**Background**

We supply field machinery to spraying contractors, who treat small, steep or wet plots that a tractor can't enter. They want a battery-powered crop-spraying quadcopter that one person can take out of a van, fill and fly. They already own battery packs and chargers. We expect to sell 3,000 aircraft a year.

**Goals**

- Carry and spray 10 litres (10 kg) of liquid per flight.
- Deliver at least 4 l/min at a nozzle pressure of 2 to 4 bar.
- Hover fully loaded for 10 minutes with a fifth of the charge left.
- Give a peak thrust of at least twice the full weight.
- Be packed for transport, refilled and given a fresh battery without tools.
- Cost no more than €1,400 to make, without the battery.

**Constraints**

- Take-off mass, full and with battery: 25 kg at most.
- Working size over the turning propellers: within 2.0 by 2.0 m.
- Packed for the van: within 800 by 800 mm and 700 mm high.
- Battery, as owned: 12 lithium cells in series, 44.4 V nominal and 50.4 V full, 16 Ah, 4.4 kg. The case is 216 by 160 by 64 mm, with a carrying handle on one end and a two-pole anti-spark socket on the other.
- A sideways knock of 100 N on a nozzle or on the positioning antenna must do no damage.
- It works in spray mist, dust and rain, with pesticides and liquid fertiliser, and is rinsed with a hose at low pressure after use.

The designer's answer:

**What 25 kg in the air asks for**

Ten kilograms of liquid and a 4.4 kg battery leave 10.6 kg for everything else. I budget 14.4 kg dry, but size the drives for 25.5 kg, because parts tend to gain weight. That is 250 N, or 63 N a rotor in hover. Twice the weight needs at least 125 N a rotor.

The structural cases are 147 N of peak thrust on each rotor, 385 N downward on the tank at full thrust (liquid, battery, pump and tank together), and the 100 N knock.

**Propeller size within two metres**

With 200 mm between tips, a 2.0 m square would take 900 mm propellers. At the same thrust, torque grows with diameter, so those need about 2.4 N m in hover. A 762 mm (30 inch) propeller needs 2.0 N m, which suits an 8118 motor rated 2.3 N m. A 660 mm propeller needs about 15% more hover power and would use up nearly all the margin on flight time.

So I take 762 mm, with the rotors 695 mm from the centre. Neighbouring shafts are 983 mm apart and the tips clear by 221 mm.

With a thrust coefficient of 0.065, 2,900 rpm gives 0.065 × 1.225 × 48.3² × 0.762⁴ = 63 N. At 4,400 rpm it is about 145 N, for 4.6 N m against the motor's 5 N m peak. The motor turns 100 rpm per volt, so it reaches that speed on a fresh pack without gearing. It draws about 50 A, and the controller is rated 80 A.

**Stacking tank, battery and body**

The heavy things go in the middle. The tank hangs between the legs, the battery lies on the tank, and the body with the electronics is above both. A battery on the roof would still fit under 700 mm. But the canopy, a 2.2 mm ASA skin, would then have to carry about 100 N at full thrust, and the pack would lie over the avionics.

The body's lowest point is 31 mm above the battery. The pack needs to rise only 12 mm to clear its end stops, then slides out toward the tail. The filler stands ahead of the nose, so the tank is filled from above with only its cap removed.

**Arms that pack down with their wiring in place**

Arms that pull off would need a 60 A connector and a hose coupling at each joint, in the spray. I let them swing sideways through 135 degrees instead, so wires and hose stay whole. Each folded pod rests against a boss on the next hinge. With the blades folded along the arms, the aircraft is at most 720 mm square.

A fluted sleeve on an M48 × 3 thread locks each hinge. Its 2.5 degree cone wedges two half shells onto the outer tube, and a 0.6 mm split lets them close on the tube first.

The outer arm is carbon tube, 40 mm with a 1.5 mm wall. Thrust bends it at the fold with 147 N × 375 mm = 55 N m; over a section modulus of 1,683 mm³ that is 33 MPa. The inner arm is 37 mm 6061-T6 tube. At the body's socket it sees 147 × 550 = 81 N m, or 57 MPa. Even if the bolt hole further in took its full 85 N m, the net section would see 70 MPa. Fatigue at that hole, and the nylon hinge that passes the same 55 N m, are still to be worked out.

**One moulded body, and families of fittings**

Two cut plates with tube clamps would need no mould, but they need a separate splash housing and more assembly. At 3,000 a year and €1,400, one PA6-GF30 moulding does all three jobs. Four slides core the arm sockets.

- **Hinges, sleeves, leg sockets, tees, braces and tank carriers** are moulded in the same nylon. Tube seats are cored undersize with draft, then bored.
- **Legs, skids, inner arms and drop rods** are sawn aluminium tube.
- **The belly cover, electronics plate, battery plate and pump brackets** are laser-cut 5052 sheet, bent where needed, so they need no press tools.
- **The tank** is rotationally moulded HDPE, with both threaded necks in one piece. Stainless inserts screw into blind pockets, and wide holes under thick washers take up its shrinkage. Whether its four side inserts hold the 385 N in HDPE, which creeps, has yet to be calculated.

**The rotor pods**

Twelve thousand pods a year justify die-casting. The A380 base carries the bonded stator and a bearing tower; the A380 cover carries the controller and takes its heat. Two 6901 bearings sit with their centres 22.5 mm apart. An M5 screw in the shaft's foot takes the thrust.

Each blade turns on a stepped steel bush seated in both the hub and its top plate. The bush takes the blade's pull, about 1.8 kN at full speed, at both ends; the M5 bolt only clamps. The hub is forged and then milled.

The blades are moulded PA6-GF30. The pull gives about 11 MPa in the neck, so bending governs. At full throttle, 72 N × 230 mm over about 132 mm³ is about 125 MPa before the pull relieves it.

**From sump to six nozzles**

The outlet sits in a sump 12 mm below the tank floor. Liquid passes a strainer and a flow meter to a bought diaphragm pump rated 5 l/min and 3.5 bar. Six size 02 flat-fan tips pass 6 × 0.8 = 4.8 l/min at 3 bar. The two tail pods carry two tips each, the nose pods one.

The nozzles hang on 15 mm drop rods. A knock of 100 N, 280 mm below the rod's top, gives about 160 MPa beside the hose slot, against a yield of about 240 MPa.

**Power, wires and hoses**

One keyed plug feeds a distribution board in the body. The motors, controllers, pump and power module are rated 60 V, above the full pack's 50.4 V. Two power wires and a signal lead run inside each arm, with a slack coil for the fold. The clear spray hose runs outside, through an eye on the hinge.

**Building and servicing it**

The body gets its inserts, board and belly cover first, then inner arms and landing gear. Pods are built on the bench and clamped to the outer arms, where a dowel sets each one upright. The tank goes in with its pump and battery plate already fitted. Avionics, canopy and propellers follow.

In service, four screws free the canopy, and four free a pod's cover with its controller.

**Check against the brief**

The model that follows doesn't yet have the changes called for below; all of them hold up its release.

- **10 litres:** missed for now. The tank holds it, by estimate about 10.4 litres up to the foot of the filler neck, but the mass limit below allows only about 9.5 kg in flight.
- **4 l/min at 2 to 4 bar:** to be tested. The pump's ratings allow it, but they may not hold for flow and pressure together, and the hoses take some pressure. If it falls short, a larger pump must go in.
- **10 minutes' hover:** 710 Wh × 0.8 / 2.9 kW = 11.8 minutes; met on paper, to be flown.
- **Twice the weight in thrust:** not shown yet. By calculation the drives give 580 N at take-off on a fresh pack, against 2 × 250 = 500 N; it falls as the pack drains. The blade necks must be thickened first (below).
- **25 kg take-off mass:** missed. The parts add up to an estimated 15.5 kg dry, not the 14.4 kg budgeted, so the full aircraft weighs about 25.5 kg. Until weight comes out, it may take only what the scales leave of the 25 kg, about 9.5 kg of liquid, so fewer litres of a dense fertiliser. At least 0.5 kg has to go, and whatever the changes below add: thinner walls for tank, body, legs and skids are to be worked out, then tested in a hard landing.
- **Working size:** met, 1,745 mm square against 2,000 mm.
- **Packed size:** met, at most 720 mm square and 607 mm high to the antenna, within 800 and 700 mm.
- **No tools:** met, unless a sleeve sticks (below). Sleeves, filler cap, straps and battery plug all work by hand.
- **Owned battery:** not settled. At nominal sizes it fits between the stops with 0.5 mm at each end, so the bends must be held closely. The buyer must confirm the case's tolerance, that its socket is a QS8, and that the pack gives 4 × 50 = 200 A at full throttle.
- **100 N knock:** the rod holds by calculation; its nylon mount, the pod's dowel in the arm, which takes the twist, and the antenna's bonded joints are to be tested.
- **Spray, rain and rinsing:** to be tested. The body and the pod covers close on foam gaskets, but the vented motors stand open to the spray. Their stators need a sealing coat and their bearings seals, neither specified yet. Dust, pesticides and fertiliser belong in the same tests.
- **€1,400:** not costed; quotes must be added up before release. The single body moulding, the shared processes and the laser-cut parts without press tools serve it.

Known weak spots:

- The blade neck needs a strength and fatigue test. Damp PA6-GF30 breaks at about 110 MPa, less than the 125 MPa above, so the neck must be thickened first, with longer bushes and bolts and a taller hub to suit.
- The body has sharp inside corners where ribs meet walls and chins. They must be rounded before the mould is cut.
- The lock's shallow cone may stick after hard tightening. The torque that frees it must be calculated and, if too much for a hand, the cone made steeper.
- The battery plug is the only isolator; there is no stop button. The radio needs a guarded stop switch, and the body a cut-off in all four throttle leads that the receiver works without the flight controller, so that nobody reaches among turning propellers. That the motors stop when their signal goes is to be tested.
- Four rotors leave no reserve if one fails. The flight controller must hold the aircraft inside a fence around a plot clear of people, with a margin worked out from speed and height.

design.py (build123d, millimetres) builds the pieces and their assembly, and ends with product, the parts list, where each made piece names the folder of its shop programs. Its other words: bodies: what moves as one, the first standing still; joins: how the copies of a body hold; joints: a tree, each at 0 in the pose drawn; stops: copies that meet at the end of a range; cables: drawn only; order: each copy with the way it comes from, and how far; show: about six seconds of the product at work; carries: the load of its use; yearly: how many are made in a year; spec: the ratings, loads, sizes and flows of such a product; drives: what moves each axis; tools: tool points with their payload; balances: it walks, flies, swims or balances. Part 1 of 4:

FILE: design.py
"""Ten-litre crop-spraying quadcopter with four folding arms. The filler is at -x, the skids lie along x."""

import math
from functools import cache

from build123d import *


X, Y, Z = Vector(1, 0, 0), Vector(0, 1, 0), Vector(0, 0, 1)
BOTH = (1, -1)
CORNERS = ((1, 1), (-1, 1), (-1, -1), (1, -1))
DRAFT, SHUT_OFF = 1, 3.5  # the second where one half of a mould closes on the other
PIN_DRAFT, PIN_STOCK = 0.75, 0.5  # tube seats are cored small and sized afterwards
SLIP, LEAD_IN = 0.1, 0.5  # play of a tube in its seat, and the chamfer at the seat's mouth
CLEAR, CLOSE = {3: 3.4, 4: 4.5, 5: 5.5}, {3: 3.1, 4: 4.1}  # a close hole clocks a tube
PITCH = {3: 0.5, 4: 0.7, 5: 0.8}
INSERT_D, INSERT_L = 4, 5  # M3 heat-set insert

# Axes
ARM_ANGLES = (45, 135, 225, 315)
ARM_Z = 508
ROTOR_R = 695
FOLD_R, FOLD_OFFSET, FOLD_ANGLE = 320, 33, 135
ROTOR_ANGLES = (25, 78, 148, 8)
ROTOR_TURNS = (-1, 1, -1, 1)  # 1 is anticlockwise from above
BLADE_BOLT_R, BLADE_STOW, BLADE_FOLD = 33, 90, 106

# Centre body and canopy; heights from the arms' axis
BODY_SIDE = [(172, 40), (122, 80), (80, 122), (0, 134), (-80, 122), (-122, 80), (-162, 40)]
BODY_PLAN = BODY_SIDE + [(x, -y) for x, y in BODY_SIDE[::-1]]
BODY_LOW, BODY_RIM, BODY_FLOOR, BODY_WALL, BODY_BLEND = -30, 25, 3, 3.3, 1.6
WAIST, WAIST_BEVEL = 1.8, 1.2  # the crease stands this far outside the plan, over a bevel of 45 degrees
BODY_LEAN_LOW, BODY_LEAN_HIGH, BODY_CORE_DRAFT = 21, 5.5, 0.7
CHINS = (((60, 52), (169, 41), -50, 4.5), ((-86, 67), (-159, 41), -51, 9))  # under tail and nose: corners at root and tip, depth at the root, rise toward the tip
CHIN_LEAN, CHIN_EDGE, GILLS, GILL_T, GILL_H, GILL_LOW = 13, 5, (108, 116, 124), 2.4, 1.2, -40
LEG_PAD_D, BODY_GATE, BODY_GATE_D = 23, Vector(84, 0, -49), 8
SOCKET_FROM, SOCKET_TO, SOCKET_D = 88, 145, 43.4
SOCKET_POCKETS, SOCKET_SLOTS, SOCKET_SLOT_W = ((91.5, 105), (107, 129)), (-17, -8.5, 0, 8.5, 17), 6.4
ARM_BOLTS, ARM_BOLT_SEAT = (98, 114), {1: 25.5, -1: 23}
RING_RIBS, CROSS_RIBS, RIB_T, RIB_FOOT, RIB_TOP, RIB_ROOT = (84, 110), (-28, 0, 28), 2.3, 2.8, 10, 1
POSTS = ((125, 42), (128, 36), (128, 36), (125, 42))  # radius and top; the two at +x differ, so that the canopy fits one way only
HATCH, BELLY, BELLY_SCREWS = (92, 44), (112, 68), [(50 * x, 28 * y) for x, y in CORNERS]
LAMP_PLACE = (10, 0.48, 13)  # facet, share of its length, height
AERIAL_PLACE, AERIAL_PORT_D, AERIAL_WALL = (7, 0.68, 17.5), 9, 2.5
GASKET_T, GASKET_GAP, GASKET_EDGES = 3, 2, (1, 5)
BELLY_GASKET, BELLY_GASKET_T, BELLY_RECESS, HATCH_R = (100, 52), 1.5, 1, 8
CANOPY_RIM, CANOPY_TOP, CANOPY_WALL, CANOPY_LEAN = BODY_RIM + GASKET_GAP, 86, 2.2, 18
CROWN_X, CROWN_ALONG, CROWN_ACROSS, CANOPY_CREASE = 6, 320, 250, 5
CANOPY_WELL, CANOPY_HOLE = (11, 7.4), 4  # outside and inside; the holes take up the scatter of both mouldings
SHEET_T, WASHER_T = 1.5, 1

# Boards and avionics
BOARD, BOARD_T, BOARD_Z, BOARD_CORNER, BOARD_HOLE = (104, 104), 2, -14, 16, 3.2
STANDOFFS, STANDOFF_L = [(16 * x, 45 * y) for x, y in CORNERS], 40
BATTERY_PADS, BATTERY_PAD_D = [(-36, 10), (-36, -10)], 5.5
PUMP_WAY, PUMP_WAY_D = (36, 0), 12
XT60_R, XT60_PITCH, XT60_PIN, XT60_AXIS, XT60_TAB, XT60_SLOT = 38, 7.2, 2.7, 4.2, (6, 6.75), (1.7, 0.6)  # XT60PW, with its two anchor tabs
XT30_AT, XT30_PITCH, XT30_PIN, PLUG_PRESS = [(10, 0), (0, 24)], 5, 1.8, 0.06
DECK_Z = BOARD_Z + BOARD_T + STANDOFF_L
DECK_SIDE, DECK_SLOT_X, DECK_SLOT = [(104, 22), (70, 58), (-70, 58), (-104, 22)], 55, (100, 16)
PAD_T = 2
AVIONICS = {"Flight controller": ((0, 0), (72, 46, 20)), "Power module": ((0, 35), (54, 20, 14)), "Receiver": ((0, -35), (48, 20, 12)), "Bus hub": ((-84, 0), (28, 40, 14))}
FOAM_PADS = [("Flight controller", (22 * x, 14 * y)) for x, y in CORNERS] + [(name, AVIONICS[name][0]) for name in ("Power module", "Receiver", "Bus hub")]
GROMMET_HOLE, BATTERY_LEAD, POWER_WIRE, SIGNAL_LEAD, PHASE_WIRE, LAMP_LEAD = 12, 7, 4.5, 2.5, 3.5, 1
HARNESS = (POWER_WIRE, POWER_WIRE, SIGNAL_LEAD)
PUMP_LEADS = (((-2, 2), 2), ((-2, -2), 2), ((2, 2), SIGNAL_LEAD), ((2, -2), SIGNAL_LEAD))  # place in their grommet and diameter: plus, minus, throttle, flow meter
ROOT_WAYS, POD_WAYS = ((7, -7), (-7, -7), (7, 7)), ((3.6, -2), (-3.6, -2), (0, 3))  # y and z of the harness's three leads
COIL_FROM, COIL_R, COIL_PITCH, COIL_TURNS = 60, 13, 55, 4  # 170 mm of slack in the outer arm; the fold draws up to 100
PORT_H, SIGNAL_PLUG, PUMP_PLUG = 7, (3.5, 5.5, 3.4), (4, 11, 6)  # a plug's depth, width and height
POWER_PLUG, PHASE_PLUG = (8, 14.6, 7.2), (8, 18.6, 7.2)  # XT60 and MR60
PORTS = {"Flight controller": [(side, y) for side in BOTH for y in (-16, -8, 0, 8, 16)], "Power module": [(-1, 0)], "Receiver": [(-1, 0)], "Bus hub": [(1, 0), (-1, -8)]}

# Arms; along the arm from the fold's pivot, but the stub and the mast from the body's axis
STUB_D, STUB_WALL, STUB_FROM, STUB_TO = 37, 1.5, 90, 312
COLLAR_D, COLLAR_L = 50, 8
TUBE_D, TUBE_WALL, TUBE_FROM, TUBE_L = 40, 1.5, 6, 320
HINGE_BACK, HINGE_D, HINGE_RING_D, HINGE_CUT = -65, 43, 46, 5.5
HINGE_BOLTS, HINGE_LANDS, LAND_DRAFT = (-55, -26), 44.8, 0.6
FLANGE_FROM, FLANGE_TO, FLANGE_D = 8.5, 11.5, 55
SHELL_TO, SHELL_D, SHELL_TAPER, CONE_STOCK = 38, 51.2, 2.5, 0.4  # the sleeve wedges the two half shells onto the tube; all three cones are turned
LOCK_D, LOCK_PITCH, LOCK_RUNOUT, NOSE_LEAD_IN, SLEEVE_LEAD_IN = 48, 3, 5, 2, 1  # M48 x 3
SPLIT_GAP = 0.6  # the shells close on the tube, never on each other
RIVETS, RIVET_SEAT, RIVET_D, RIVET_HEAD, RIVET_SINK, RIVET_GRIP = (20, 31), 23.7, 4, 8.4, 1.27, 5.35  # under the sleeve
EAR_IN, EAR_OUT, EAR_R = 19, 23.5, 8
EAR_POCKETS, EAR_POCKET_DEPTH = [(xs, ys) for xs in ((-6, -1.6), (-0.4, 4)) for ys in ((-25, -17), (-15.8, -6))], 2
KNUCKLE_R, KNUCKLE_HALF, PIVOT_D = 6, EAR_IN - 1.2, 5.1
PIVOT_WASHER_T = 1.5  # squeezed between knuckle and ear
CLIP_PAD, CLIP_PAD_Y, CLIP_SCREW_Z = (41, 10), 27, 16
REST_D, REST_Y = 9, 32.7  # the next arm's pod lies against this boss when folded, clear of its motor
EYE_X, EYE_Z, EYE_D = -27, -27, 7
NOSE_TO = 68
SLEEVE_D, SLEEVE_L, SLEEVE_GRIP, SLEEVE_FLUTES, LOCK_TURNS = 57, 58, 32, 24, 10
LOCK_TAKE_UP = 2.5  # the sleeve seats on the cone this far short of the flange
MAST_R, MAST_D, MAST_WALL, MAST_TOP, PUCK_D = 221, 14, 1, 82, 62

# Pods; from the rotor's axis, at the height of the arm's
POD_D, POD_LOW, POD_TOP, POD_WALL = 91, -9, 12, 2.8
CLAMP_FROM, CLAMP_D, CLAMP_W, CLAMP_GAP = -95, 45, 58, 0.5
CLAMP_SCREWS, CLAMP_LUG = [(x, 25 * side) for x in (-88, -77) for side in BOTH], 8
CLAMP_WINDOW = ((-69, -51), (13, 18.5))
COVER_SCREWS, COVER_LOW, COVER_WALL = [(x, side * y) for x, y in ((26.5, 26.5), (-23.5, 29.5)) for side in BOTH], -16, 2.5
COVER_DRILL, COVER_TAP, GATE_PAD_D = 12, 10.5, 6
POD_GASKET, POD_GASKET_T, POD_GASKET_GAP = (90, 83.6), 1.5, 1  # under the cover and under the lens
DOWEL_X, DOWEL_LOW, DOWEL_D, DOWEL_L = -62, -24.5, 4, 8  # it sets the motor upright on the tube
SPACER_D, SPACER_WALL = 23.8, 1.4
INNER_SPACER_D, INNER_SPACER_COLLAR, BEARING_PRELOAD = 15, (20.4, 2), 0.04  # the collar's diameter and width
SHAFT_LOW, SHAFT_TAP, SHAFT_DRILL, SHAFT_WASHER = 8.3, 10, 14, (15, 5.3, 2)  # M5 in the shaft's end, washer DIN 7349
SHAFT_D, BEARING_D, BEARING_W = 12, 24, 6  # bearing 6901
BEARING_Z = (8, 30.5)
TOWER_LOW, TOWER_TOP, TOWER_D, TOWER_LIP_D = 4, 38, 30, 21.5
BORE_GROOVE, CIRCLIP_T, CIRCLIP_B, CIRCLIP_LUG, CIRCLIP_GAP = (25.2, 1.3), 1.2, 2.6, 4.4, 5.2  # DIN 472
STATOR_D, STATOR_Z, STATOR_H, STATOR_TEETH, END_TURN = 81, 17, 18, 36, 3
PHASE_HOLES, PHASE_HOLE_D, PHASE_TURN_X = [(-25, -16), (-16.5, -22), (-8, -28)], 6, 3
HARNESS_WAY, HARNESS_FROM, HARNESS_L, POD_BUNG_X = (21, 13), -52, 13, -48.5  # a slot that passes the XT60 plug
BELL_D, RING_LOW, RING_TOP, RING_BORE, MAGNETS = 88, 13, 40, 85.4, 42
BELL_TOP, BELL_RIM, BELL_FACE_D = 48, 45, 62
BELL_SPIGOT, BELL_FOOT_D, BELL_BOSS_D, BELL_PAD_D, BELL_PAD_T, VENTS, VENT_R, VENT = 37, 15.5, 19, 39, 7, 12, 35, (11, 6)
PILOT_D, PILOT_H, PILOT_PLAY, SHAFT_PRESS = 15, 2, 0.03, 0.04
FORGE_STOCK, FORGE_DRAFT, FORGE_R = 1.2, 3, 1.5  # bell top and hub
HUB_SCREWS, HUB_FOOT, HUB_SEAT, HUB_W = [(10 * x, 12 * y) for x, y in CORNERS], 4, 11.5, 26
ROOT_D, ROOT_T, BLADE_WASHER_D, BLADE_WASHER_T, HUB_PLATE_T = 30, 6.2, 22, 0.5, 3
DISC_D, DISC_T, DISC_FREE, DISC_FITTED = 20, 0.5, 1.15, 0.8  # DIN 2093 C20: 225 N, so that a blade folds with 0.3 N m
BUSH_D, BUSH_SPIGOT_D, BUSH_SUNK, BUSH_FIT, BUSH_PLAY, BLADE_HOLE = 10, 7, 3, 0.03, 0.2, 5.1
HUB_PAD, HUB_BLOCK, HUB_CORE = 0.5, (33, 15), (12, 16)  # the core is a diameter and a depth
HUB_NUT_X, HUB_NUT_SLOT, HUB_NUT_CORNER, HUB_NUT_SEAT = 29, (20, 8.2), 3.2, 6
HUB_FLANGE, BELL_SPIGOT_D = (29, 33), RING_BORE - 0.05
BLADE_Z = HUB_SEAT + BLADE_WASHER_T + ROOT_T / 2
HUB_TOP = HUB_SEAT + ROOT_T + 2 * BLADE_WASHER_T + DISC_FITTED
BLADE_ROWS = [  # radius, leading edge, trailing edge, thickness, land at the edges, camber, angle, rise: a 30 inch propeller, thrust coefficient 0.065
    (34, 14.5, -14.5, 5.9, 5.4, 0, 0, 0), (44, 14.5, -14.5, 5.9, 5.2, 0, 0, 0), (56, 14.5, -15, 5.9, 4.4, 0, 2, 0), (74, 15, -22, 5.9, 2.2, 1, 9, -0.5), (94, 16, -35, 5.4, 0.8, 2.8, 13, -1),
    (116, 16, -44, 4.8, 0.8, 3.8, 14, -0.5), (145, 16, -42, 4.2, 0.8, 3.9, 13, 0.5), (185, 15, -36, 3.6, 0.8, 3.5, 11, 1.5), (230, 13, -30, 3, 0.8, 3, 9.2, 3),
    (275, 10, -25, 2.5, 0.8, 2.5, 8, 4.5), (315, 7, -21, 2.1, 0.8, 1.9, 7.3, 6.5), (348, 3, -17, 1.8, 0.8, 1.3, 7, 9), (369, -2, -14, 1.5, 0.8, 0.7, 7, 11.5), (381, -8, -12, 1.2, 0.8, 0.2, 7, 13.5)]
ESC_Z, ESC_D, ESC_T, ESC_EDGE = -8.5, 66, 1.6, -26
LENS_ARC_R, LENS_ARC, LENS_W, LENS_H, LENS_EDGE, LENS_DRAFT = 35.5, 54, 18.5, 16, 6, 3  # it curves round the pod, in a notch of the cover
LENS_X, LENS_SEAT, LENS_PLAY, LENS_WALL, LENS_SCREW_Y, LENS_COLLAR_D, LAMP_WAY_D, NOTCH_DRAFT = -34.5, -12.5, 0.6, 1.5, 12, 5, 5, 5
LAMP_BOARD, LAMP_BOARD_T, LAMP_PADS = (12, 31), 1, [(3.5, 1.3), (3.5, -1.3)]
LAMP_BOARD_CORNER, LAMP_HOLE, LAMP_PAD_D = 2, 2.4, 1

# Drop rods and nozzles
MOUNT_FLANGE_D, MOUNT_FLANGE_H, MOUNT_D, MOUNT_L, MOUNT_SCREW_Y = 35, 10, 21.5, 55, 13.8
ROD_D, ROD_WALL, ROD_L = 15, 1.5, 190
ROD_SLOT_Z, ROD_SLOT = -132, (34, 8)
SLOT_TURN, NOZZLE_SCREW_Z, NOZZLE_BOSS = 210, 9, 12  # the slot looks this far round from the arm, toward the hose
NOZZLE_BARB, FERRULE = (4.3, 2.8, 12), (6.6, 5.7, 8)  # outside, bore and length
VALVE_Z, NOZZLE_CAP_Z, TWIN_Z, TWIN_ANGLE, TWIN_REACH = -15, -37, -59, 55, 14
KNOB_ANGLES, TWIN_CAP_TURN = (0, 90, 270, 180), 60
TWIN_ARMS, SINGLE_ARMS = (0, 3), (1, 2)

# Landing gear; along a leg from the skid's axis
SKID_Y, SKID_D, SKID_L, SKID_CAP_D, SKID_CAP_L, SKID_CAP_END = 266, 20, 470, 28, 60, 4
SKID_Z = SKID_CAP_D / 2
LEG_X, LEG_D, LEG_WALL, LEG_SPLAY = 64, 18, 1.5, 19
LEG_REACH = (ARM_Z + BODY_LOW - SKID_Z) / math.cos(math.radians(LEG_SPLAY))
LEG_TOP_Y = SKID_Y - LEG_REACH * math.sin(math.radians(LEG_SPLAY))
LEG_L, TEE_L, TEE_BOLT, BRACE_AT, SPARE_HOLE, CARRIER_AT = 475, 36, 22, 182, 305, 340
TEE_WALL, TEE_FLARE, LEG_PAD, SKID_PAD, MAST_PAD = 3, 3, 12.5, 14.5, 10.1
FOOT_SCREWS, FOOT_T, FOOT_L, FOOT_BOLT = [(-15, -11), (15, -11), (0, -26)], 5, 35, -23
FOOT_PLAN, FOOT_GUSSETS = [(0, -35), (23, -13), (23, 4), (8, 14)], [(-2, 44, 3), (-27, 22.5, 2)]
BRACE_H, BRACE_BAR, BRACE_T, BRACE_SCREW_X, BRACE_SLIT = 24, 16, 5, 47, 3.4
CARRIER_H, CARRIER_BAR, CARRIER_PAD, CARRIER_HOLE = 32, 17, 16, 6.2

# Tank; a face is two points of its outline, seen from the side, the front or above
TANK_WALL, TANK_EDGE, TANK_BLEND, TANK_TOP, TANK_LOW, SUMP_LOW = 3.2, 9, 4, 353, 201, 189
BOSS_T, BOSS_FLANGE, BOSS_D, BOSS_PITCH, BOSS_L = 1.5, 14, 6.5, 1.25, 8  # flanged self-tapping M4 inserts
POCKET_D, POCKET_L = 5.5, 10  # the rotational mould holds no inserts, so they are screwed into blind pockets of the wall
TANK_CLEAR, TANK_WASHER = 7, (12, 4.3, 1.6)  # wide holes under DIN 7349 washers take up the scatter of the tank's shrinkage
TANK_SIDE_VIEW = [(-126, TANK_LOW), (89, TANK_LOW), (158, 268), (158, 296), (148, TANK_TOP), (-150, TANK_TOP), (-171, 338), (-171, 223)]
TANK_BILGE = [(55, TANK_LOW), (151, 298)]
TANK_CORNERS = [[(158, 122), (118, 150)], [(-126, 150), (-171, 122)]]
SHOULDER_TOP = 358
SHOULDER_SIDE_VIEW = [(-118, 315), (126, 315), (126, 338), (106, SHOULDER_TOP), (-98, SHOULDER_TOP), (-118, 338)]  # from side to side, under the battery
FILLER_X, FILLER_Z, FILLER_TILT, SPOUT_R = -240, 343, 3, 64
SPOUT_SIDE_VIEW = [(-304, 313), (-206, 237), (-140, 218), (-140, 340)]
SUMP_SIDE_VIEW, SUMP_HALF = [(-118, 260), (-207, 260), (-204, SUMP_LOW), (-137, SUMP_LOW), (-105, 208), (-105, 260)], 45
FILLER_D, FILLER_H, FILLER_HOLE = 102, 34, 92
CAP_D, CAP_DEPTH, CAP_T = 114, 18, 3
OUTLET_X, OUTLET_D, OUTLET_H, OUTLET_HOLE = -170, 33, 16, 26
OUTLET_CAP_D, OUTLET_CAP_DEPTH, PORT_L = 45, 15, 9
SEAL_T, SEAL_W, SEAL_GAP, SEAL_PRESS, STRAINER_L = 2, 5, 1.6, 0.8, 38
FILLER_SEAL_T, FILLER_SEAL_GAP = 3, 2  # foam, so that fingers seat the large cap
NECK_BLEND, CAP_PLAY, TETHER_H = 0.5, 1, 16
TETHER_WINDOW, TETHER_WINDOW_ANGLE, CAP_TURN = (28, 3), -75, -59
FILLER_PITCH, OUTLET_PITCH, THREAD_TURNS = 6, 4.5, 1.5  # moulded threads, a third of their pitch deep
THREAD_DEPTH, THREAD_CREST, THREAD_FLANK, THREAD_LEAD_IN = 1 / 3, 0.22, 20, 0.45  # in pitches; the flank in degrees
PORT_D, PORT_PITCH = 13.16, 1.337  # G1/4
ELBOW_DROP, ELBOW_REACH, ELBOW_AIM, METER_AT, METER_HALF = 19.5, 26, 22, 102, 36
INLET_Y, INLET_SWIVEL = 64, 12  # the elbow at the pump's inlet
SUCTION_D, SUCTION_BORE, BARB_D, BARB_L = 12, 8, 8.3, 10
BRANCH_HOSE, ARM_HOSE, PUSH_IN_STOP, COLLET_BITE = (8, 5.5), (6, 4), 6, 0.15
LEFT_BRANCH = [(16, -116, 139), (8, -150, 142), (4, -175, 164)]
RIGHT_BRANCH = [(23, -104, 151), (3, -112, 149), (-26, -106, 153), (-45, -82, 161), (-44, -54, 173), (-37, -30, 185), (-31, 0, 194), (-27, 30, 185), (-17, 90, 163), (-3, 160, 177)]
BATTERY, BATTERY_X, STRAPS, STRAP_W, STRAP_T = (216, 160, 64), 4, (-88, 6), 20, 1.2
BATTERY_SOCKET, BATTERY_PLUG, BATTERY_POLE_Y = (-9, 22), (14, 27, 13), 6.5  # QS8
BATTERY_PAD, BATTERY_PAD_Y = (200, 10), 71
BATTERY_CAP, BATTERY_LID, BATTERY_SEAM = 10, 9, 0.8
TRAY, TRAY_T, TRAY_SCREWS = (232, 204), 2, [(62 * x, 93 * y) for x, y in CORNERS]
TAB_X, TAB_YS, TAB_H, TAB_RELIEF = BATTERY[0] / 2 + 0.5, (57, 72), 14, 2  # bent-up stops at both ends of the battery
PUMP_Z, PUMP_PORT, PUMP_PORT_Y = 163, (26, -15), 42
SPLITTER_Y, SPLITTER_SPREAD, SPLITTER_TURN = -66, 7.5, 40
BRACKET_X, BRACKET_T, BRACKET_H, BRACKET_FOOT, BRACKET_CHEEK = -27, 2, 41, (66, 22), 48  # an angle on each side of the pump
BRACKET_SHOULDER, BRACKET_WINDOW, BRACKET_WINDOW_DROP, BRACKET_CORNER = (5, 13), (34, 13), 15.5, 4
BRACKET_SCREWS = [(BRACKET_X + 24.5 * x, 41 * y) for x, y in CORNERS]
PUMP_SCREWS, PUMP_SCREW_Z, PUMP_HALF = [BRACKET_X + 14 * side for side in BOTH], 4, 29


# Features that many pieces share; each works on the part that is being built


def on(point, way=Z):
    """The place at a point whose z axis points that way."""
    return Plane(Vector(point), z_dir=Vector(way)).location


def peg(point, way, d, length, draft=0, mode=Mode.ADD):
    """A cylinder from a point, which narrows by its draft."""
    plane, far = Plane(Vector(point), z_dir=Vector(way)), d / 2 - length * math.tan(math.radians(draft))
    return add(Solid.make_cone(d / 2, far, length, plane) if draft else Solid.make_cylinder(d / 2, length, plane), mode=mode)


def bore(point, way, d, length, draft=0):
    peg(point, way, d, length, draft, Mode.SUBTRACT)


def turned(profile, at=Location(), mode=Mode.ADD):
    """A profile of (radius, height) revolved about the z axis of a place."""
    half = Face(Wire.make_polygon([(r, 0, z) for r, z in profile]))
    revolve(at * half, Axis.Z.located(at), mode=mode)


def block(xs, ys, zs, radius=0, draft=0, mode=Mode.ADD):
    """A rectangle with round corners, extruded from the first height to the second."""
    with BuildSketch(Plane.XY.offset(zs[0])) as plan:
        with Locations((sum(xs) / 2, sum(ys) / 2)):
            Rectangle(xs[1] - xs[0], ys[1] - ys[0])
        if radius:
            fillet(plan.vertices(), radius)
    drawn(plan.sketch, Z * (zs[1] - zs[0]), draft, mode)


def drawn(sketch, reach, draft=DRAFT, mode=Mode.ADD):
    """A sketch extruded along a vector, narrowing by its draft."""
    for face in sketch.faces():
        extrude(face if face.normal_at().dot(reach) > 0 else -face, amount=reach.length, taper=draft, mode=mode)


def span(size):
    return -size / 2, size / 2


def hole(at, along, d, depth, **finish):
    return dict(at=Vector(at), along=Vector(along), d=d, depth=depth, **finish)


def tapped(at, along, d, depth):
    return hole(at, along, d - PITCH[d], depth, tap=d)


def drilled(holes):
    for h in holes:
        bore(h["at"], h["along"], h.get("tap") or h.get("ream") or h["d"], h["depth"])
        if "countersink" in h:
            bore(h["at"], h["along"], h["countersink"], 2 * LEAD_IN, 45)


def seat(at, along, d, depth):
    return hole(at, along, d, depth, lead_in=LEAD_IN)


def core_pin(h):
    """The tapered pin that cores a hole before it is sized; on a seat it forms the chamfer too."""
    r, lead_in = (h["d"] - PIN_STOCK) / 2, h.get("lead_in")
    mouth = [(h["d"] / 2 + lead_in, 0), (r, lead_in + PIN_STOCK / 2)] if lead_in else [(r, 0)]
    profile = [(0, 0), *mouth, (r - h["depth"] * math.tan(math.radians(PIN_DRAFT)), h["depth"]), (0, h["depth"])]
    return on(h["at"], h["along"]) * Solid.revolve(Face(Wire.make_polygon([(x, 0, z) for x, z in profile])), 360, Axis.Z)


def cored(holes):
    for h in holes:
        add(core_pin(h), mode=Mode.SUBTRACT)


def insert_seat(point, way, depth):
    bore(point, way, INSERT_D, INSERT_L)
    bore(Vector(point) + way * INSERT_L, way, 3.6, depth - INSERT_L, DRAFT)


def radial(angle):
    return X.rotate(Axis.Z, angle)


def tube(d, wall, start, end, way, holes=()):
    with BuildPart() as length:
        peg(way * start, way, d, end - start)
        bore(way * start, way, d - 2 * wall, end - start)
        drilled(holes)
    return length.part


@cache
def washer(outside, inside, thickness):
    return tube(outside, (outside - inside) / 2, 0, thickness, Z)


def across(point, way, d, through):
    """A hole through something round."""
    return hole(Vector(point) - way * through / 2, way, d, through)


# Centre body. With raw=True a function gives its piece as it leaves the mould


def band_place(facet, share, z):
    """A point on the band above the waist, and the way that it faces."""
    start, end = map(Vector, BODY_PLAN[facet:facet + 2])
    out, lean = (end - start).cross(Z).normalized(), math.tan(math.radians(BODY_LEAN_HIGH))
    return start + (end - start) * share + out * (WAIST - z * lean) + Z * z, (out + Z * lean).normalized()


(LAMP_AT, LAMP_WAY), (AERIAL_PORT, AERIAL_PORT_WAY) = band_place(*LAMP_PLACE), band_place(*AERIAL_PLACE)
ARM_SEATS = [seat(radial(a) * SOCKET_TO, -radial(a), STUB_D + SLIP, SOCKET_TO - SOCKET_FROM + 1) for a in ARM_ANGLES]
BODY_PORTS = [hole(LAMP_AT + LAMP_WAY * 0.3, -LAMP_WAY, 8, 7), hole(AERIAL_PORT + AERIAL_PORT_WAY * 0.3, -AERIAL_PORT_WAY, AERIAL_PORT_D, 6)]
BODY_BOLT_HOLES = [across(radial(a) * r, -Z, CLOSE[4], 2 * ARM_BOLT_SEAT[1]) for a in ARM_ANGLES for r in ARM_BOLTS]
FOOT_INSERTS = [(x * LEG_X + y * u, y * (LEG_TOP_Y + v)) for x, y in CORNERS for u, v in FOOT_SCREWS]
POST_TOPS = [radial(a) * r + Z * top for a, (r, top) in zip(ARM_ANGLES, POSTS)]


def body_outline(inset, z):
    with BuildSketch(Plane.XY.offset(z)) as plan:
        Polygon(*BODY_PLAN, align=None)
        if inset:
            offset(amount=-inset, kind=Kind.INTERSECTION)
    return plan.sketch


def chin_floor(root, tip, low, rise):
    return Plane((root[0], 0, low), z_dir=Z.rotate(Axis.Y, -math.copysign(rise, tip[0])))


def chin(root, tip, low, rise, inset):
    """A wedge with round edges that hangs from the waist."""
    with BuildPart() as wedge:
        with BuildSketch(mode=Mode.PRIVATE) as plan:
            Polygon((root[0], -root[1]), (tip[0], -tip[1]), tip, root, align=None)
            if inset:
                offset(amount=-inset, kind=Kind.INTERSECTION)
        drawn(plan.sketch, Z * (low - 1), CHIN_LEAN)
        split(bisect_by=chin_floor(root, tip, low, rise).offset(inset))
        fillet(wedge.edges() - wedge.faces().sort_by(Axis.Z)[-1].edges(), CHIN_EDGE - inset)
    return wedge.part


def chins(inset):
    return [chin(*sizes, inset) for sizes in CHINS]


def chin_gills():
    crests = chins(-GILL_H)
    with BuildPart() as gills:
        for x in GILLS:
            block((x - GILL_T / 2, x + GILL_T / 2), span(160), (BODY_LOW, GILL_LOW), draft=DRAFT)
        mirror(about=Plane.YZ)
    return [gill for crest in crests for gill in (gills.part & crest).solids()]


def body_skin(inset=0):
    wedges, waist = chins(inset), body_outline(inset - WAIST, 0)
    with BuildPart() as skin:
        extrude(body_outline(-2 * WAIST, 0), -BODY_LOW - inset, dir=-Z)
        belly = skin.part
        add(wedges)
        fillet(new_edges(belly, *wedges, combined=skin.part), BODY_BLEND + inset)
        drawn(body_outline(inset + WAIST_BEVEL - WAIST, -WAIST_BEVEL), Z * 2 * BODY_LOW, BODY_LEAN_LOW, Mode.INTERSECT)
        drawn(waist, -Z * WAIST_BEVEL, 45)
        drawn(waist, Z * BODY_RIM, BODY_LEAN_HIGH)
        add(wedges)
    return skin.part


def body_room():
    """The core: upright behind the upper band, then leaning with the lower."""
    wedges, inset = chins(BODY_FLOOR), BODY_WALL + WAIST_BEVEL - WAIST
    with BuildPart() as room:
        add(wedges)
        split(bisect_by=Plane.XY.offset(BODY_LOW / 3), keep=Keep.BOTTOM)
        with BuildPart() as tub:
            drawn(body_outline(inset, -WAIST_BEVEL), Z * (BODY_LOW + BODY_FLOOR + WAIST_BEVEL), BODY_LEAN_LOW)
            fillet(tub.faces().sort_by(Axis.Z)[0].edges(), BODY_BLEND)
        band = BODY_RIM + WAIST_BEVEL
        drawn(body_outline(inset - band * math.tan(math.radians(BODY_CORE_DRAFT)), BODY_RIM), -Z * band, BODY_CORE_DRAFT)
    return room.part


def arm_socket():
    """The tunnel that takes an inner arm, along x, and the walls that it stands on."""
    with BuildPart() as socket:
        block((SOCKET_FROM - 2, SOCKET_TO), span(SOCKET_D + 1.4), (BODY_LOW + 1, 0), draft=DRAFT)
        split(bisect_by=Plane(X * (SOCKET_TO - BODY_WALL), z_dir=X.rotate(Axis.Y, BODY_LEAN_LOW)), keep=Keep.BOTTOM)
        peg(X * (SOCKET_FROM - 2), X, SOCKET_D, SOCKET_TO - SOCKET_FROM + 2)
        split(bisect_by=Plane(X * SOCKET_FROM, z_dir=X.rotate(Axis.Y, DRAFT)))
    return socket.part


def body_ribs():
    # Their roots are rounded on the floor, and drawn sharp in the chins and up the walls
    heights, skin, hollows = (min(low for *_, low, _ in CHINS), RIB_TOP), body_skin(1.5), chins(BODY_FLOOR - 0.5)
    with BuildPart() as grid:
        for side in BOTH:
            for middle, long in [(side * r, span(2 * r - 46)) for r in RING_RIBS] + [(s, sorted((side * RING_RIBS[0], side * 180))) for s in CROSS_RIBS]:
                thick = (middle - RIB_FOOT / 2, middle + RIB_FOOT / 2)
                block(thick, long, heights, draft=0.6)
                block(long, thick, heights, draft=0.6)
    with BuildPart() as ribs:
        block(span(400), span(400), (heights[0] - 1, BODY_LOW + BODY_FLOOR))
        floor = ribs.part
        add(grid.part)
        fillet(new_edges(floor, grid.part, combined=ribs.part), RIB_ROOT)
        add(hollows, mode=Mode.SUBTRACT)
        add(grid.part)
        add(skin, mode=Mode.INTERSECT)
    return ribs.part


def socket_pockets():
    """The pockets that core a tunnel out from below."""
    with BuildPart() as pockets:
        for xs in SOCKET_POCKETS:
            block(xs, span(SOCKET_D - 3.4), (BODY_LOW, -5), draft=DRAFT)
        for y in SOCKET_SLOTS:
            block((SOCKET_POCKETS[-1][1] + RIB_T, SOCKET_TO + 2), (y - SOCKET_SLOT_W / 2, y + SOCKET_SLOT_W / 2), (BODY_LOW, -5), draft=DRAFT)
        bore(X * SOCKET_FROM, X, SOCKET_D - 0.6, 60)
        bore(X * (SOCKET_POCKETS[-1][1] + 1), X, SOCKET_D, 30)
    return pockets.part


@cache
def make_centre_body(raw=False):
    floor = BODY_LOW + BODY_FLOOR
    skin, gills, room, ribs, socket, pockets = body_skin(), chin_gills(), body_room(), body_ribs(), arm_socket(), socket_pockets()
    with BuildPart() as body:
        add([skin, *gills])
        for x, y in CORNERS:  # they shut the tops of the leg sockets
            peg((x * LEG_X, y * LEG_TOP_Y, BODY_LOW), Z, LEG_PAD_D, 19, -3)
            bore((x * LEG_X, y * LEG_TOP_Y, floor), Z, LEG_PAD_D - 2 * BODY_FLOOR, 19, -3)
        peg(BODY_GATE, Z, BODY_GATE_D, 2, -10)
        add(room, mode=Mode.SUBTRACT)
        add(ribs)
        with PolarLocations(0, 4, ARM_ANGLES[0]):
            add(socket)
            add(pockets, mode=Mode.SUBTRACT)
        for out, post in zip(map(radial, ARM_ANGLES), POST_TOPS):
            for r in ARM_BOLTS:
                for side in BOTH:
                    peg(out * r + Z * side * 19, Z * side, 10, ARM_BOLT_SEAT[side] - 19, 2)
                bore(out * r + Z * ARM_BOLT_SEAT[1], -Z, 3.8, 5, 2)
            peg((post.X, post.Y, 19), Z, 8.6, post.Z - 19, DRAFT)
            insert_seat(post, -Z, post.Z - 22)
        for x, y in FOOT_INSERTS:
            under_arm = abs(abs(x) - abs(y)) < 30
            peg((x, y, BODY_LOW), Z, 8.6, 24 if under_arm else 10, -DRAFT if under_arm else DRAFT)
            insert_seat((x, y, BODY_LOW), Z, 12 if under_arm else 8)
        for x, y in STANDOFFS:
            peg((x, y, floor), Z, 8.4, BOARD_Z - floor, DRAFT)
            insert_seat((x, y, BOARD_Z), -Z, BOARD_Z - floor)
        for x, y in BELLY_SCREWS:
            peg((x, y, floor), Z, 6.8, 8, DRAFT)
            bore((x, y, BODY_LOW), Z, 2.3, 9)
        block(span(HATCH[0]), span(HATCH[1]), (BODY_LOW, floor + 1), HATCH_R, 2, Mode.SUBTRACT)
        block(span(BELLY_GASKET[0] + 0.8), span(BELLY_GASKET[1] + 0.8), (BODY_LOW, BODY_LOW + BELLY_RECESS), HATCH_R + 4.4, 3, Mode.SUBTRACT)
        cored(ARM_SEATS)
        if not raw:
            drilled(BODY_BOLT_HOLES + ARM_SEATS + BODY_PORTS)
    return body.part


def canopy_form(inset):
    """A faceted skirt under a crown that is curved both ways."""
    along, axis_z = CROWN_ALONG - inset, CANOPY_TOP - CROWN_ACROSS
    reach = 190
    end_z = CANOPY_TOP - CROWN_ALONG + math.sqrt(along**2 - reach**2)
    with BuildPart() as form:
        with BuildSketch(Plane.XY.offset(axis_z)):
            with BuildLine():
                arc = ThreePointArc((CROWN_X - reach, end_z - axis_z), (CROWN_X, CROWN_ACROSS - inset), (CROWN_X + reach, end_z - axis_z))
                Polyline(arc @ 1, (CROWN_X + reach, 0), (CROWN_X - reach, 0), arc @ 0)
            make_face()
        revolve(axis=Axis(Z * axis_z, X), revolution_arc=180)
        lean = math.radians(CANOPY_LEAN)
        drawn(body_outline(0.5 + inset / math.cos(lean), CANOPY_RIM), Z * 62, CANOPY_LEAN, Mode.INTERSECT)
        fillet(form.faces().sort_by(Axis.Z)[-1].edges(), CANOPY_CREASE - inset)
    return form.part


@cache
def make_canopy():
    outside, inside = canopy_form(0), canopy_form(CANOPY_WALL)
    with BuildPart() as room:
        add(inside)
        for post in POST_TOPS:
            bore(post, Z, CANOPY_WELL[0], 30, -2)
    with BuildPart() as canopy:
        add(outside)
        add(room.part, mode=Mode.SUBTRACT)
        for post in POST_TOPS:
            bore(post + Z * CANOPY_WALL, Z, CANOPY_WELL[1], 30, -2)
            bore(post, Z, CANOPY_HOLE, CANOPY_WALL)
    return canopy.part


def make_canopy_gasket():
    with BuildPart() as gasket:
        for inset, mode in zip(GASKET_EDGES, (Mode.ADD, Mode.SUBTRACT)):
            drawn(body_outline(inset, BODY_RIM), Z * GASKET_T, 0, mode)
    return gasket.part


def belly_cover_flat():
    with BuildSketch() as flat:
        RectangleRounded(*BELLY, 6)
        with Locations(*BELLY_SCREWS):
            Circle(CLEAR[3] / 2, mode=Mode.SUBTRACT)
        with Locations(*BATTERY_PADS, PUMP_WAY):
            Circle(GROMMET_HOLE / 2, mode=Mode.SUBTRACT)
    return flat.sketch


def electronics_plate_flat():
    with BuildSketch() as flat:
        Polygon(*DECK_SIDE, *[(x, -y) for x, y in DECK_SIDE[::-1]], align=None)
        fillet(flat.vertices(), 6)
        with Locations(*STANDOFFS):
            Circle(CLEAR[3] / 2, mode=Mode.SUBTRACT)
        with GridLocations(2 * DECK_SLOT_X, 0, 2, 1):
            SlotOverall(*DECK_SLOT, rotation=90, mode=Mode.SUBTRACT)
    return flat.sketch


def plate(flat, thickness=SHEET_T):
    with BuildPart() as sheet:
        extrude(flat, thickness)
    return sheet.part


def make_belly_cover():
    return plate(belly_cover_flat())


def make_belly_gasket():
    with BuildSketch() as flat:
        RectangleRounded(*BELLY_GASKET, HATCH_R + 4)
        RectangleRounded(*HATCH, HATCH_R, mode=Mode.SUBTRACT)
    return plate(flat.sketch, BELLY_GASKET_T)


def make_electronics_plate():
    return plate(electronics_plate_flat())


XT60_PINS = [[tuple(radial(a) * XT60_R + radial(a + 90) * side * XT60_PITCH / 2)[:2] for side in BOTH] for a in ARM_ANGLES]
XT30_PINS = [[(x, y + side * XT30_PITCH / 2) for side in BOTH] for x, y in XT30_AT]


def make_distribution_board():
    with BuildSketch() as flat:
        Rectangle(*BOARD)
        chamfer(flat.vertices(), BOARD_CORNER)
        for spots, d in ((STANDOFFS, BOARD_HOLE), (BATTERY_PADS, BATTERY_PAD_D), ([PUMP_WAY], PUMP_WAY_D), (sum(XT60_PINS, []), XT60_PIN), (sum(XT30_PINS, []), XT30_PIN)):
            with Locations(*spots):
                Circle(d / 2, mode=Mode.SUBTRACT)
        with PolarLocations(XT60_R + XT60_TAB[0], 4, ARM_ANGLES[0]), GridLocations(0, 2 * XT60_TAB[1], 1, 2):
            SlotOverall(*XT60_SLOT, mode=Mode.SUBTRACT)
    return plate(flat.sketch, BOARD_T)


@cache
def make_motor_socket():
    with BuildPart() as socket:
        block((-3, 15), span(15.6), (0, 2 * XT60_AXIS))
        block((7, 15), span(13.6), (1, 2 * XT60_AXIS - 1), mode=Mode.SUBTRACT)
        block((7, 15), (5.3, 7), (1, 2.5))  # key
        for side in BOTH:
            peg(Y * side * XT60_PITCH / 2, -Z, XT60_PIN - 0.2, BOARD_T + 1)
            with Locations((XT60_TAB[0], side * XT60_TAB[1], 0)):
                Box(XT60_SLOT[0] - 0.5, XT60_SLOT[1] - 0.2, BOARD_T + 0.5, align=(Align.CENTER, Align.CENTER, Align.MAX))
    return socket.part


@cache
def make_motor_plug():
    with BuildPart() as plug:
        block((7, 15), span(13.6 + PLUG_PRESS), (1, 2 * XT60_AXIS - 1))
        block((7, 15), (5.2, 7), (1, 2.6), mode=Mode.SUBTRACT)
        block((15, 25), span(15.6), (0.2, 2 * XT60_AXIS), 1)
    return plug.part


@cache
def make_small_socket():
    with BuildPart() as socket:
        block(span(5.2), span(10.2), (0, 9), 1)
        block(span(3.8), span(8.8), (4, 9), 0.8, mode=Mode.SUBTRACT)
        for side in BOTH:
            peg(Y * side * XT30_PITCH / 2, -Z, XT30_PIN - 0.2, BOARD_T + 1)
    return socket.part


@cache
def make_small_plug():
    with BuildPart() as plug:
        block(span(3.8 + PLUG_PRESS), span(8.8), (4, 9), 0.8)
        block(span(5.2), span(10.2), (9, 15), 1)
    return plug.part


@cache
def make_standoff():
    with BuildPart() as standoff:
        with BuildSketch():
            RegularPolygon(2.75, 6, major_radius=False)
        extrude(amount=STANDOFF_L)
        peg((0, 0, 0), -Z, 3, 6)
        bore(Z * STANDOFF_L, -Z, 3, 8)
    return standoff.part


def plug_nose(size, press=0):
    """It goes in along -x; the bevel on one edge is its key."""
    deep, y, z, key = size[0], (size[1] + press) / 2, size[2] / 2, 0.3 * size[2]
    return Solid.extrude(Face(Wire.make_polygon([(0, -y, -z), (0, y, -z), (0, y, z - key), (0, y - key, z), (0, -y, z)])), -X * deep)


@cache
def keyed_plug(size):
    with BuildPart() as plug:
        add(plug_nose(size, PLUG_PRESS))
        block((0, size[0]), span(size[1] + 1), span(size[2] + 1))
    return plug.part


def socket_place(name, side, y):
    return Pos(side * AVIONICS[name][1][0] / 2, y, PORT_H) * Rot(0, 0, 90 - 90 * side)


def avionics_case(name):
    """A cased unit with its sockets at the ends."""
    length, width, height = AVIONICS[name][1]
    with BuildPart() as case:
        block(span(length - 4), span(width), (0, height), 3)
        chamfer(case.faces().sort_by(Axis.Z)[-1].edges(), 0.8)
        block(span(length), span(width - 6), (3, height - 2))
        add([socket_place(name, *port) * plug_nose(SIGNAL_PLUG) for port in PORTS[name]], mode=Mode.SUBTRACT)
    return case.part


@cache
def make_foam_pad():
    with BuildPart() as pad:
        block(span(24), span(18), (0, PAD_T), 2)
    return pad.part


@cache
def grommet(d, way, panel, barb=2):
    with BuildPart() as ring:
        r, lip = d / 2, d / 2 + 2
        turned([(way / 2, 1.5), (lip - 0.5, 1.5), (lip, 0), (r, 0), (r, -panel), (r + barb, -panel), (r + barb - 0.5, -panel - 1.5), (way / 2, -panel - 1.5)])
    return ring.part


def make_pump_grommet():
    # Knife slits let the leads in from the rim once their plugs are through the cover
    blank = grommet(GROMMET_HOLE, 0, SHEET_T)
    with BuildPart() as seal:
        add(blank)
        for spot, d in PUMP_LEADS:
            bore((*spot, 2), -Z, d, SHEET_T + 4)
    return seal.part


def make_status_lamp():
    with BuildPart() as lamp:
        turned([(0, -10), (3.95, -10), (3.95, 0), (6.5, 0), (6.5, 2), (4.5, 3), (4, 6), (2.5, 7.5), (0, 8)])
    return lamp.part


# Arms

STUB_HOLES = [across(X * r, -Z, CLOSE[4], STUB_D) for r in ARM_BOLTS] + [across(X * (FOLD_R + x), -Y, CLOSE[3], STUB_D) for x in HINGE_BOLTS]
PIVOT = Vector(0, -FOLD_OFFSET, 0)
SPLIT_WAY = Y.rotate(Axis.Z, SHUT_OFF)  # the two half shells meet on this slope
INNER_HINGE_PINS = [seat(X * HINGE_BACK, X, STUB_D + SLIP, 38), hole(X * HINGE_CUT, -X, STUB_D + SLIP, HINGE_CUT - HINGE_BACK - 38), hole(X * SHELL_TO, -X, TUBE_D + SLIP, SHELL_TO - HINGE_CUT)]
INNER_HINGE_HOLES = [hole((x, side * HINGE_LANDS / 2, 0), -Y * side, CLOSE[3], 6) for x in HINGE_BOLTS for side in BOTH] + [hole(PIVOT + Z * EAR_OUT, -Z, PIVOT_D - 0.2, 2 * EAR_OUT, ream=PIVOT_D)]
PAD_POCKETS = [hole(Y * REST_Y, -Y, 5, REST_Y - 22)] + [hole((0, CLIP_PAD_Y, side * z), -Y, d, depth) for side in BOTH for z, d, depth in ((8.5, 6, 6.5), (CLIP_SCREW_Z, 2.95, 13.5))]
OUTER_HINGE_PINS = [hole(X * FLANGE_FROM, X, TUBE_D + SLIP, NOSE_TO - FLANGE_FROM)]
KNUCKLE_PINS = [hole(at + Z * side * KNUCKLE_HALF, -Z * side, d, depth) for at, d, depth in ((PIVOT, PIVOT_D, KNUCKLE_HALF), (Vector(6.6, -27.8, 0), 5, KNUCKLE_HALF - 1.5)) for side in BOTH]
RIVET_HOLES = [hole((x, -SHELL_D / 2, 0), Y, CLOSE[RIVET_D], 10) for x in RIVETS]
RIVET_SINKS = [hole(h["at"], Y, RIVET_HEAD + SLIP, SHELL_D / 2 - RIVET_SEAT) for h in RIVET_HOLES]
OUTER_HINGE_HOLES = [hole(PIVOT + Z * KNUCKLE_HALF, -Z, PIVOT_D - 0.2, 2 * KNUCKLE_HALF, ream=PIVOT_D)] + RIVET_HOLES
TUBE_HOLES = RIVET_HOLES + [hole(X * (ROTOR_R - FOLD_R + DOWEL_X), -Z, CLOSE[DOWEL_D], TUBE_D)]


@cache
def make_inner_arm():
    return tube(STUB_D, STUB_WALL, STUB_FROM, STUB_TO, X, STUB_HOLES)


@cache
def make_outer_arm():
    return tube(TUBE_D, TUBE_WALL, TUBE_FROM, TUBE_FROM + TUBE_L, X, TUBE_HOLES)


def make_arm_rivet():
    """As set, with the stub of its mandrel."""
    r, back = RIVET_D / 2, -RIVET_GRIP
    with BuildPart() as rivet:
        turned([(0, 0.25), (RIVET_HEAD / 2, 0.15), (RIVET_HEAD / 2, 0), (r, -RIVET_SINK), (r, back), (r + 0.7, back - 0.4), (r + 0.9, back - 1.6), (r, back - 4), (r - 0.8, back - 5.6), (0, back - 5.6)])
    return rivet.part


@cache
def make_root_collar():
    grip, r = STUB_D / 2 - 0.55, COLLAR_D / 2
    with BuildPart() as collar:
        turned([(grip + 0.15, 0), (r, 0), (r - 0.2, COLLAR_L - 3), (r - 2.5, COLLAR_L), (grip, COLLAR_L)])
    return collar.part


def bung(section, length, ways):
    """It shuts an opening along x and grips the harness."""
    with BuildPart() as plug:
        drawn(Plane.YZ * section, X * length, 2)
        for (y, z), lead in zip(ways, HARNESS):  # a knife slit lets each lead in from the rim
            bore((0, y, z), X, lead, length, DRAFT)
    return plug.part


def make_root_bung():
    return bung(Circle(STUB_D / 2 - STUB_WALL + 0.5), 5, ROOT_WAYS)


def make_pod_bung():
    return bung(SlotOverall(*(size + 0.9 for size in HARNESS_WAY)), 6, POD_WAYS)


def cone_d(x):
    """The diameter of the lock's cone, that far along the arm."""
    return SHELL_D - 2 * (x - FLANGE_TO) * math.tan(math.radians(SHELL_TAPER))


SHELL_ENDS, SHELL_LEAD_IN = {1: SHELL_TO - 0.8, -1: SHELL_TO}, {1: SLEEVE_LEAD_IN, -1: 0.3}

def half_shell(side, raw):
    """Half of the flange and of the cone that the sleeve closes on."""
    end, lead_in = SHELL_ENDS[side], SHELL_LEAD_IN[side]
    with BuildPart() as shell:
        peg(X * FLANGE_FROM, X, FLANGE_D, FLANGE_TO - FLANGE_FROM, 2)
        if raw:
            peg(X * FLANGE_TO, X, SHELL_D + CONE_STOCK, end - FLANGE_TO, SHELL_TAPER)
        else:
            turned([(0, FLANGE_TO), (SHELL_D / 2, FLANGE_TO), (cone_d(end - lead_in) / 2, end - lead_in), (cone_d(end - lead_in) / 2 - lead_in, end), (0, end)], on((0, 0, 0), X))
        split(bisect_by=Plane(X * FLANGE_FROM + Y * side * SPLIT_GAP / 2, z_dir=SPLIT_WAY * side))
    return shell.part


def hinge_land(x):
    """How far the flat under a bolt's head or nut lies from the arm's axis."""
    return HINGE_LANDS / 2 + (x + EAR_R) * math.tan(math.radians(LAND_DRAFT))


def ear():
    with BuildPart() as lug:
        with BuildSketch(Plane.YZ, mode=Mode.PRIVATE) as section:
            with Locations((-22, (EAR_IN + EAR_OUT) / 2)):
                Rectangle(44, EAR_OUT - EAR_IN)
        for side in BOTH:
            drawn(section.sketch, X * side * EAR_R)
        with BuildSketch():
            with Locations(PIVOT):
                Circle(EAR_R - 0.5)
                Rectangle(2 * EAR_R - 1, FOLD_OFFSET + 2, align=(Align.CENTER, Align.MIN))
        extrude(amount=EAR_OUT + 1, mode=Mode.INTERSECT)
        for xs, ys in EAR_POCKETS:
            block(xs, ys, (EAR_OUT, EAR_OUT - EAR_POCKET_DEPTH), 1, 3, Mode.SUBTRACT)
    return lug.part


def hose_eye():
    with BuildPart() as eye:
        with BuildSketch(Plane.YZ.offset(EYE_X)):
            with Locations((0, EYE_Z + 6)):
                SlotCenterToCenter(12, EYE_D + 4.5, rotation=90)
            with Locations((0, EYE_Z)):
                Circle(EYE_D / 2, mode=Mode.SUBTRACT)
        extrude(amount=2, both=True)
        block((EYE_X - 1.6, EYE_X + 1.6), span(20), (-19, -36), draft=1.5, mode=Mode.INTERSECT)
    return eye.part


@cache
def make_inner_hinge(raw=False):
    shell, lug, eye = half_shell(1, raw), ear(), hose_eye()
    with BuildPart() as hinge:
        r, ring = HINGE_D / 2, HINGE_RING_D / 2
        turned([(0, HINGE_BACK), (r - 0.5, HINGE_BACK), (r + 0.3, -EAR_R - 1), (ring - 0.15, -EAR_R), (ring, 0), (ring - 0.15, FLANGE_FROM), (0, FLANGE_FROM)], on((0, 0, 0), X))
        add([lug, mirror(lug, Plane.XY, mode=Mode.PRIVATE)])
        block((HINGE_CUT, SHELL_TO), (-26, 0), (-30, 30), mode=Mode.SUBTRACT)
        add(shell)
        with BuildSketch(Plane.YZ, mode=Mode.PRIVATE) as web:  # between the ears
            with Locations((-17, 0)):
                Rectangle(14, 2 * EAR_IN + 2)
        for side in BOTH:
            drawn(web.sketch, X * side * 1.5, 2)
        with BuildSketch(Plane.YZ.offset(-EAR_R), mode=Mode.PRIVATE) as lands:  # flats for the bolt heads and nuts
            Rectangle(HINGE_LANDS, 8)
        drawn(lands.sketch, X * (HINGE_BACK + EAR_R + 4), LAND_DRAFT)
        with BuildSketch(Plane.XZ.offset(-8), mode=Mode.PRIVATE) as pad:  # its two screws take a stowage clip, which is sold apart
            SlotOverall(*CLIP_PAD, rotation=90)
        drawn(pad.sketch, Y * (CLIP_PAD_Y - 8))
        peg(Y * CLIP_PAD_Y, Y, REST_D, REST_Y - CLIP_PAD_Y, DRAFT)
        cored(PAD_POCKETS)
        add(eye)
        cored(INNER_HINGE_PINS)
        if not raw:
            bore(X * HINGE_BACK, X, STUB_D + SLIP, SHELL_TO - HINGE_BACK)
            bore(X * HINGE_CUT, X, TUBE_D + SLIP, SHELL_TO)
            drilled(INNER_HINGE_HOLES)
    return hinge.part


@cache
def make_outer_hinge(raw=False):
    shell = half_shell(-1, raw)
    with BuildPart() as hinge:
        with BuildSketch():
            with Locations(PIVOT):
                Circle(KNUCKLE_R)
            Polygon((-1, -27.5), (4.2, -37.2), (FLANGE_TO - 0.3, -29.5), (FLANGE_TO - 0.3, -21.5), (FLANGE_FROM, -21.5), (5.8, -23.8), (-0.6, -25.2), align=None)
        extrude(amount=KNUCKLE_HALF, both=True)
        for z in (-14, -7, 0, 7, 14):
            turned([(0, z - 2), (KNUCKLE_R - 0.5, z - 2), (KNUCKLE_R + 1.5, z - 1), (KNUCKLE_R + 1.5, z + 1), (KNUCKLE_R - 0.5, z + 2), (0, z + 2)], Pos(PIVOT))
        add(shell)
        peg(X * SHELL_TO, X, LOCK_D + (1 if raw else 0), NOSE_TO - SHELL_TO, PIN_DRAFT if raw else 0)
        cored(KNUCKLE_PINS)
        if raw:
            cored(OUTER_HINGE_PINS)
        else:
            chamfer(hinge.faces().sort_by(Axis.X)[-1].edges(), NOSE_LEAD_IN)
            bore((0, 0, 0), X, TUBE_D + SLIP, NOSE_TO)
            bore(X * NOSE_TO, -X, TUBE_D + SLIP + 2 * LEAD_IN, 2 * LEAD_IN, 45)
            drilled(OUTER_HINGE_HOLES + RIVET_SINKS)
            for sink in RIVET_SINKS:  # the drill's point makes the rivet's seat
                bore(sink["at"] + Y * sink["depth"], Y, sink["d"], 2, 59)
    return hinge.part


SLEEVE_FROM = FLANGE_TO + LOCK_TAKE_UP
SLEEVE_BORE, SLEEVE_CONE = LOCK_D - LOCK_PITCH, SHELL_TO + LOCK_RUNOUT + LOCK_TAKE_UP + 0.5 - SLEEVE_FROM


@cache
def make_lock_sleeve(raw=False):
    # The mould has no unscrewing core: the thread is cut on the lathe that turns the cone
    r = SLEEVE_D / 2
    with BuildPart() as sleeve:
        turned([(0, 0), (r, 0), (r - 0.4, SLEEVE_GRIP), (r - 1, SLEEVE_GRIP + 3), (r - 1.3, SLEEVE_L - 5), (r - 2.8, SLEEVE_L), (0, SLEEVE_L)])
        for k in range(SLEEVE_FLUTES):
            out = radial(k * 360 / SLEEVE_FLUTES + 7.5)
            bore(out * (r + 1) + Z * 4, Z - out * 0.01, 3, SLEEVE_GRIP, -0.3)
        bore(Z * (FLANGE_TO - SLEEVE_FROM), Z, SHELL_D - (CONE_STOCK if raw else 0), SLEEVE_CONE + SLEEVE_FROM - FLANGE_TO, SHELL_TAPER)
        if raw:
            cored([hole(Z * SLEEVE_CONE, Z, SLEEVE_BORE, SLEEVE_L - SLEEVE_CONE)])
        else:
            bore(Z * SLEEVE_CONE, Z, LOCK_D, SLEEVE_L - SLEEVE_CONE)
            bore((0, 0, 0), Z, cone_d(SLEEVE_FROM + SLEEVE_LEAD_IN) + 2 * SLEEVE_LEAD_IN, 2 * SLEEVE_LEAD_IN, 45)
    return sleeve.part


def tee_seats(run_d, branch_d, length, height):
    return [seat(X * length / 2, -X, run_d + SLIP, length), seat(Z * height, -Z, branch_d + SLIP, height - 2)]


def tee_pins(run_d, branch_d, length, height):
    return [seat(X * side * length / 2, -X * side, run_d + SLIP, length / 2) for side in BOTH] + tee_seats(run_d, branch_d, length, height)[1:]


def tee(sizes, bolts, raw, flare=0):
    """A sleeve along x with a socket along z; each bolt along y has its height and its pads' distance from the middle."""
    run_d, branch_d, length, height = sizes
    with BuildPart() as fitting:
        peg(-X * length / 2, X, run_d + 2 * TEE_WALL, length)
        if flare:  # the socket widens along the sleeve
            for z, more in ((0, flare), (height, 0)):
                with BuildSketch(Plane.XY.offset(z)):
                    Ellipse(branch_d / 2 + TEE_WALL + more, branch_d / 2 + TEE_WALL)
            loft()
        else:
            peg((0, 0, 0), Z, branch_d + 2 * TEE_WALL, height)
        for z, pad in bolts:
            r = (branch_d if z else run_d) / 2
            for side in BOTH:
                peg((0, side * r, z), Y * side, 8, pad - r, 3)
            drilled([across(Z * z, Y, CLEAR[3], 2 * pad)])
        cored(tee_pins(*sizes))
        if not raw:
            drilled(tee_seats(*sizes))
    return fitting.part


SKID_TEE, MAST_FOOT, MAST_BOLT = (SKID_D, LEG_D, TEE_L, 32), (STUB_D, MAST_D, 24, 34), 28
MAST_HOLES = [across(Z * MAST_BOLT, Y, CLEAR[3], MAST_D)]


def make_mast_foot(raw=False):
    return tee(MAST_FOOT, [(MAST_BOLT, MAST_PAD)], raw)


def make_antenna_mast():
    return tube(MAST_D, MAST_WALL, STUB_D / 2, MAST_TOP, Z, MAST_HOLES)


def make_antenna_base():
    with BuildPart() as base:
        turned([(0, -12), (MAST_D / 2 - 1.05, -12), (MAST_D / 2 - 1.05, 0), (20, 0), (24, 3), (0, 3)])
    return base.part


def make_antenna():
    with BuildPart() as puck:
        peg(Z * 3, Z, PUCK_D, 14)
        fillet(puck.edges().filter_by(GeomType.CIRCLE), 6.5)
    return puck.part


# Pods

POD_TAPS = [tapped((x, y, POD_LOW), Z, 3, COVER_TAP) for x, y in COVER_SCREWS] + [tapped((x, y, POD_LOW), Z, 3, -POD_LOW) for x, y in CLAMP_SCREWS]
DOWEL_HOLE = hole((DOWEL_X, 0, DOWEL_LOW), Z, DOWEL_D - 0.2, DOWEL_L, ream=DOWEL_D)
MOUNT_TAPS = [tapped((0, side * MOUNT_SCREW_Y, COVER_LOW), Z, 3, POD_LOW - COVER_LOW) for side in BOTH]
BELL_TAPS = [tapped((x, y, BELL_TOP), -Z, 3, BELL_PAD_T) for x, y in HUB_SCREWS]
SHAFT_END = tapped(Z * SHAFT_LOW, Z, 5, SHAFT_TAP)


def harness_way():
    with BuildPart() as way:
        with BuildSketch(Plane.YZ.offset(HARNESS_FROM)):
            SlotOverall(*HARNESS_WAY)
        extrude(amount=HARNESS_L, taper=PIN_DRAFT)
    return way.part


def half_clamp():
    """The upper half of the tube clamp, closed toward the motor."""
    with BuildPart() as trough:
        peg(X * (CLAMP_FROM - 2), X, TUBE_D, 70)
        bore(-Z * 30, Z, POD_D + 3.6, 60, -1.5)
    with BuildPart() as half:
        peg(X * (CLAMP_FROM - 1), X, CLAMP_D, 62)
        split(bisect_by=Plane.XY.offset(CLAMP_GAP))
        split(bisect_by=Plane(X * CLAMP_FROM, z_dir=X.rotate(Axis.Y, SHUT_OFF)))
        block((CLAMP_FROM + 1, -70), span(CLAMP_W), (CLAMP_GAP, 3.5), 4, 2)
        for x, y in CLAMP_SCREWS:
            peg((x, y, CLAMP_GAP), Z, 7, CLAMP_LUG - CLAMP_GAP, 2)
        add(trough.part, mode=Mode.SUBTRACT)
    return half.part
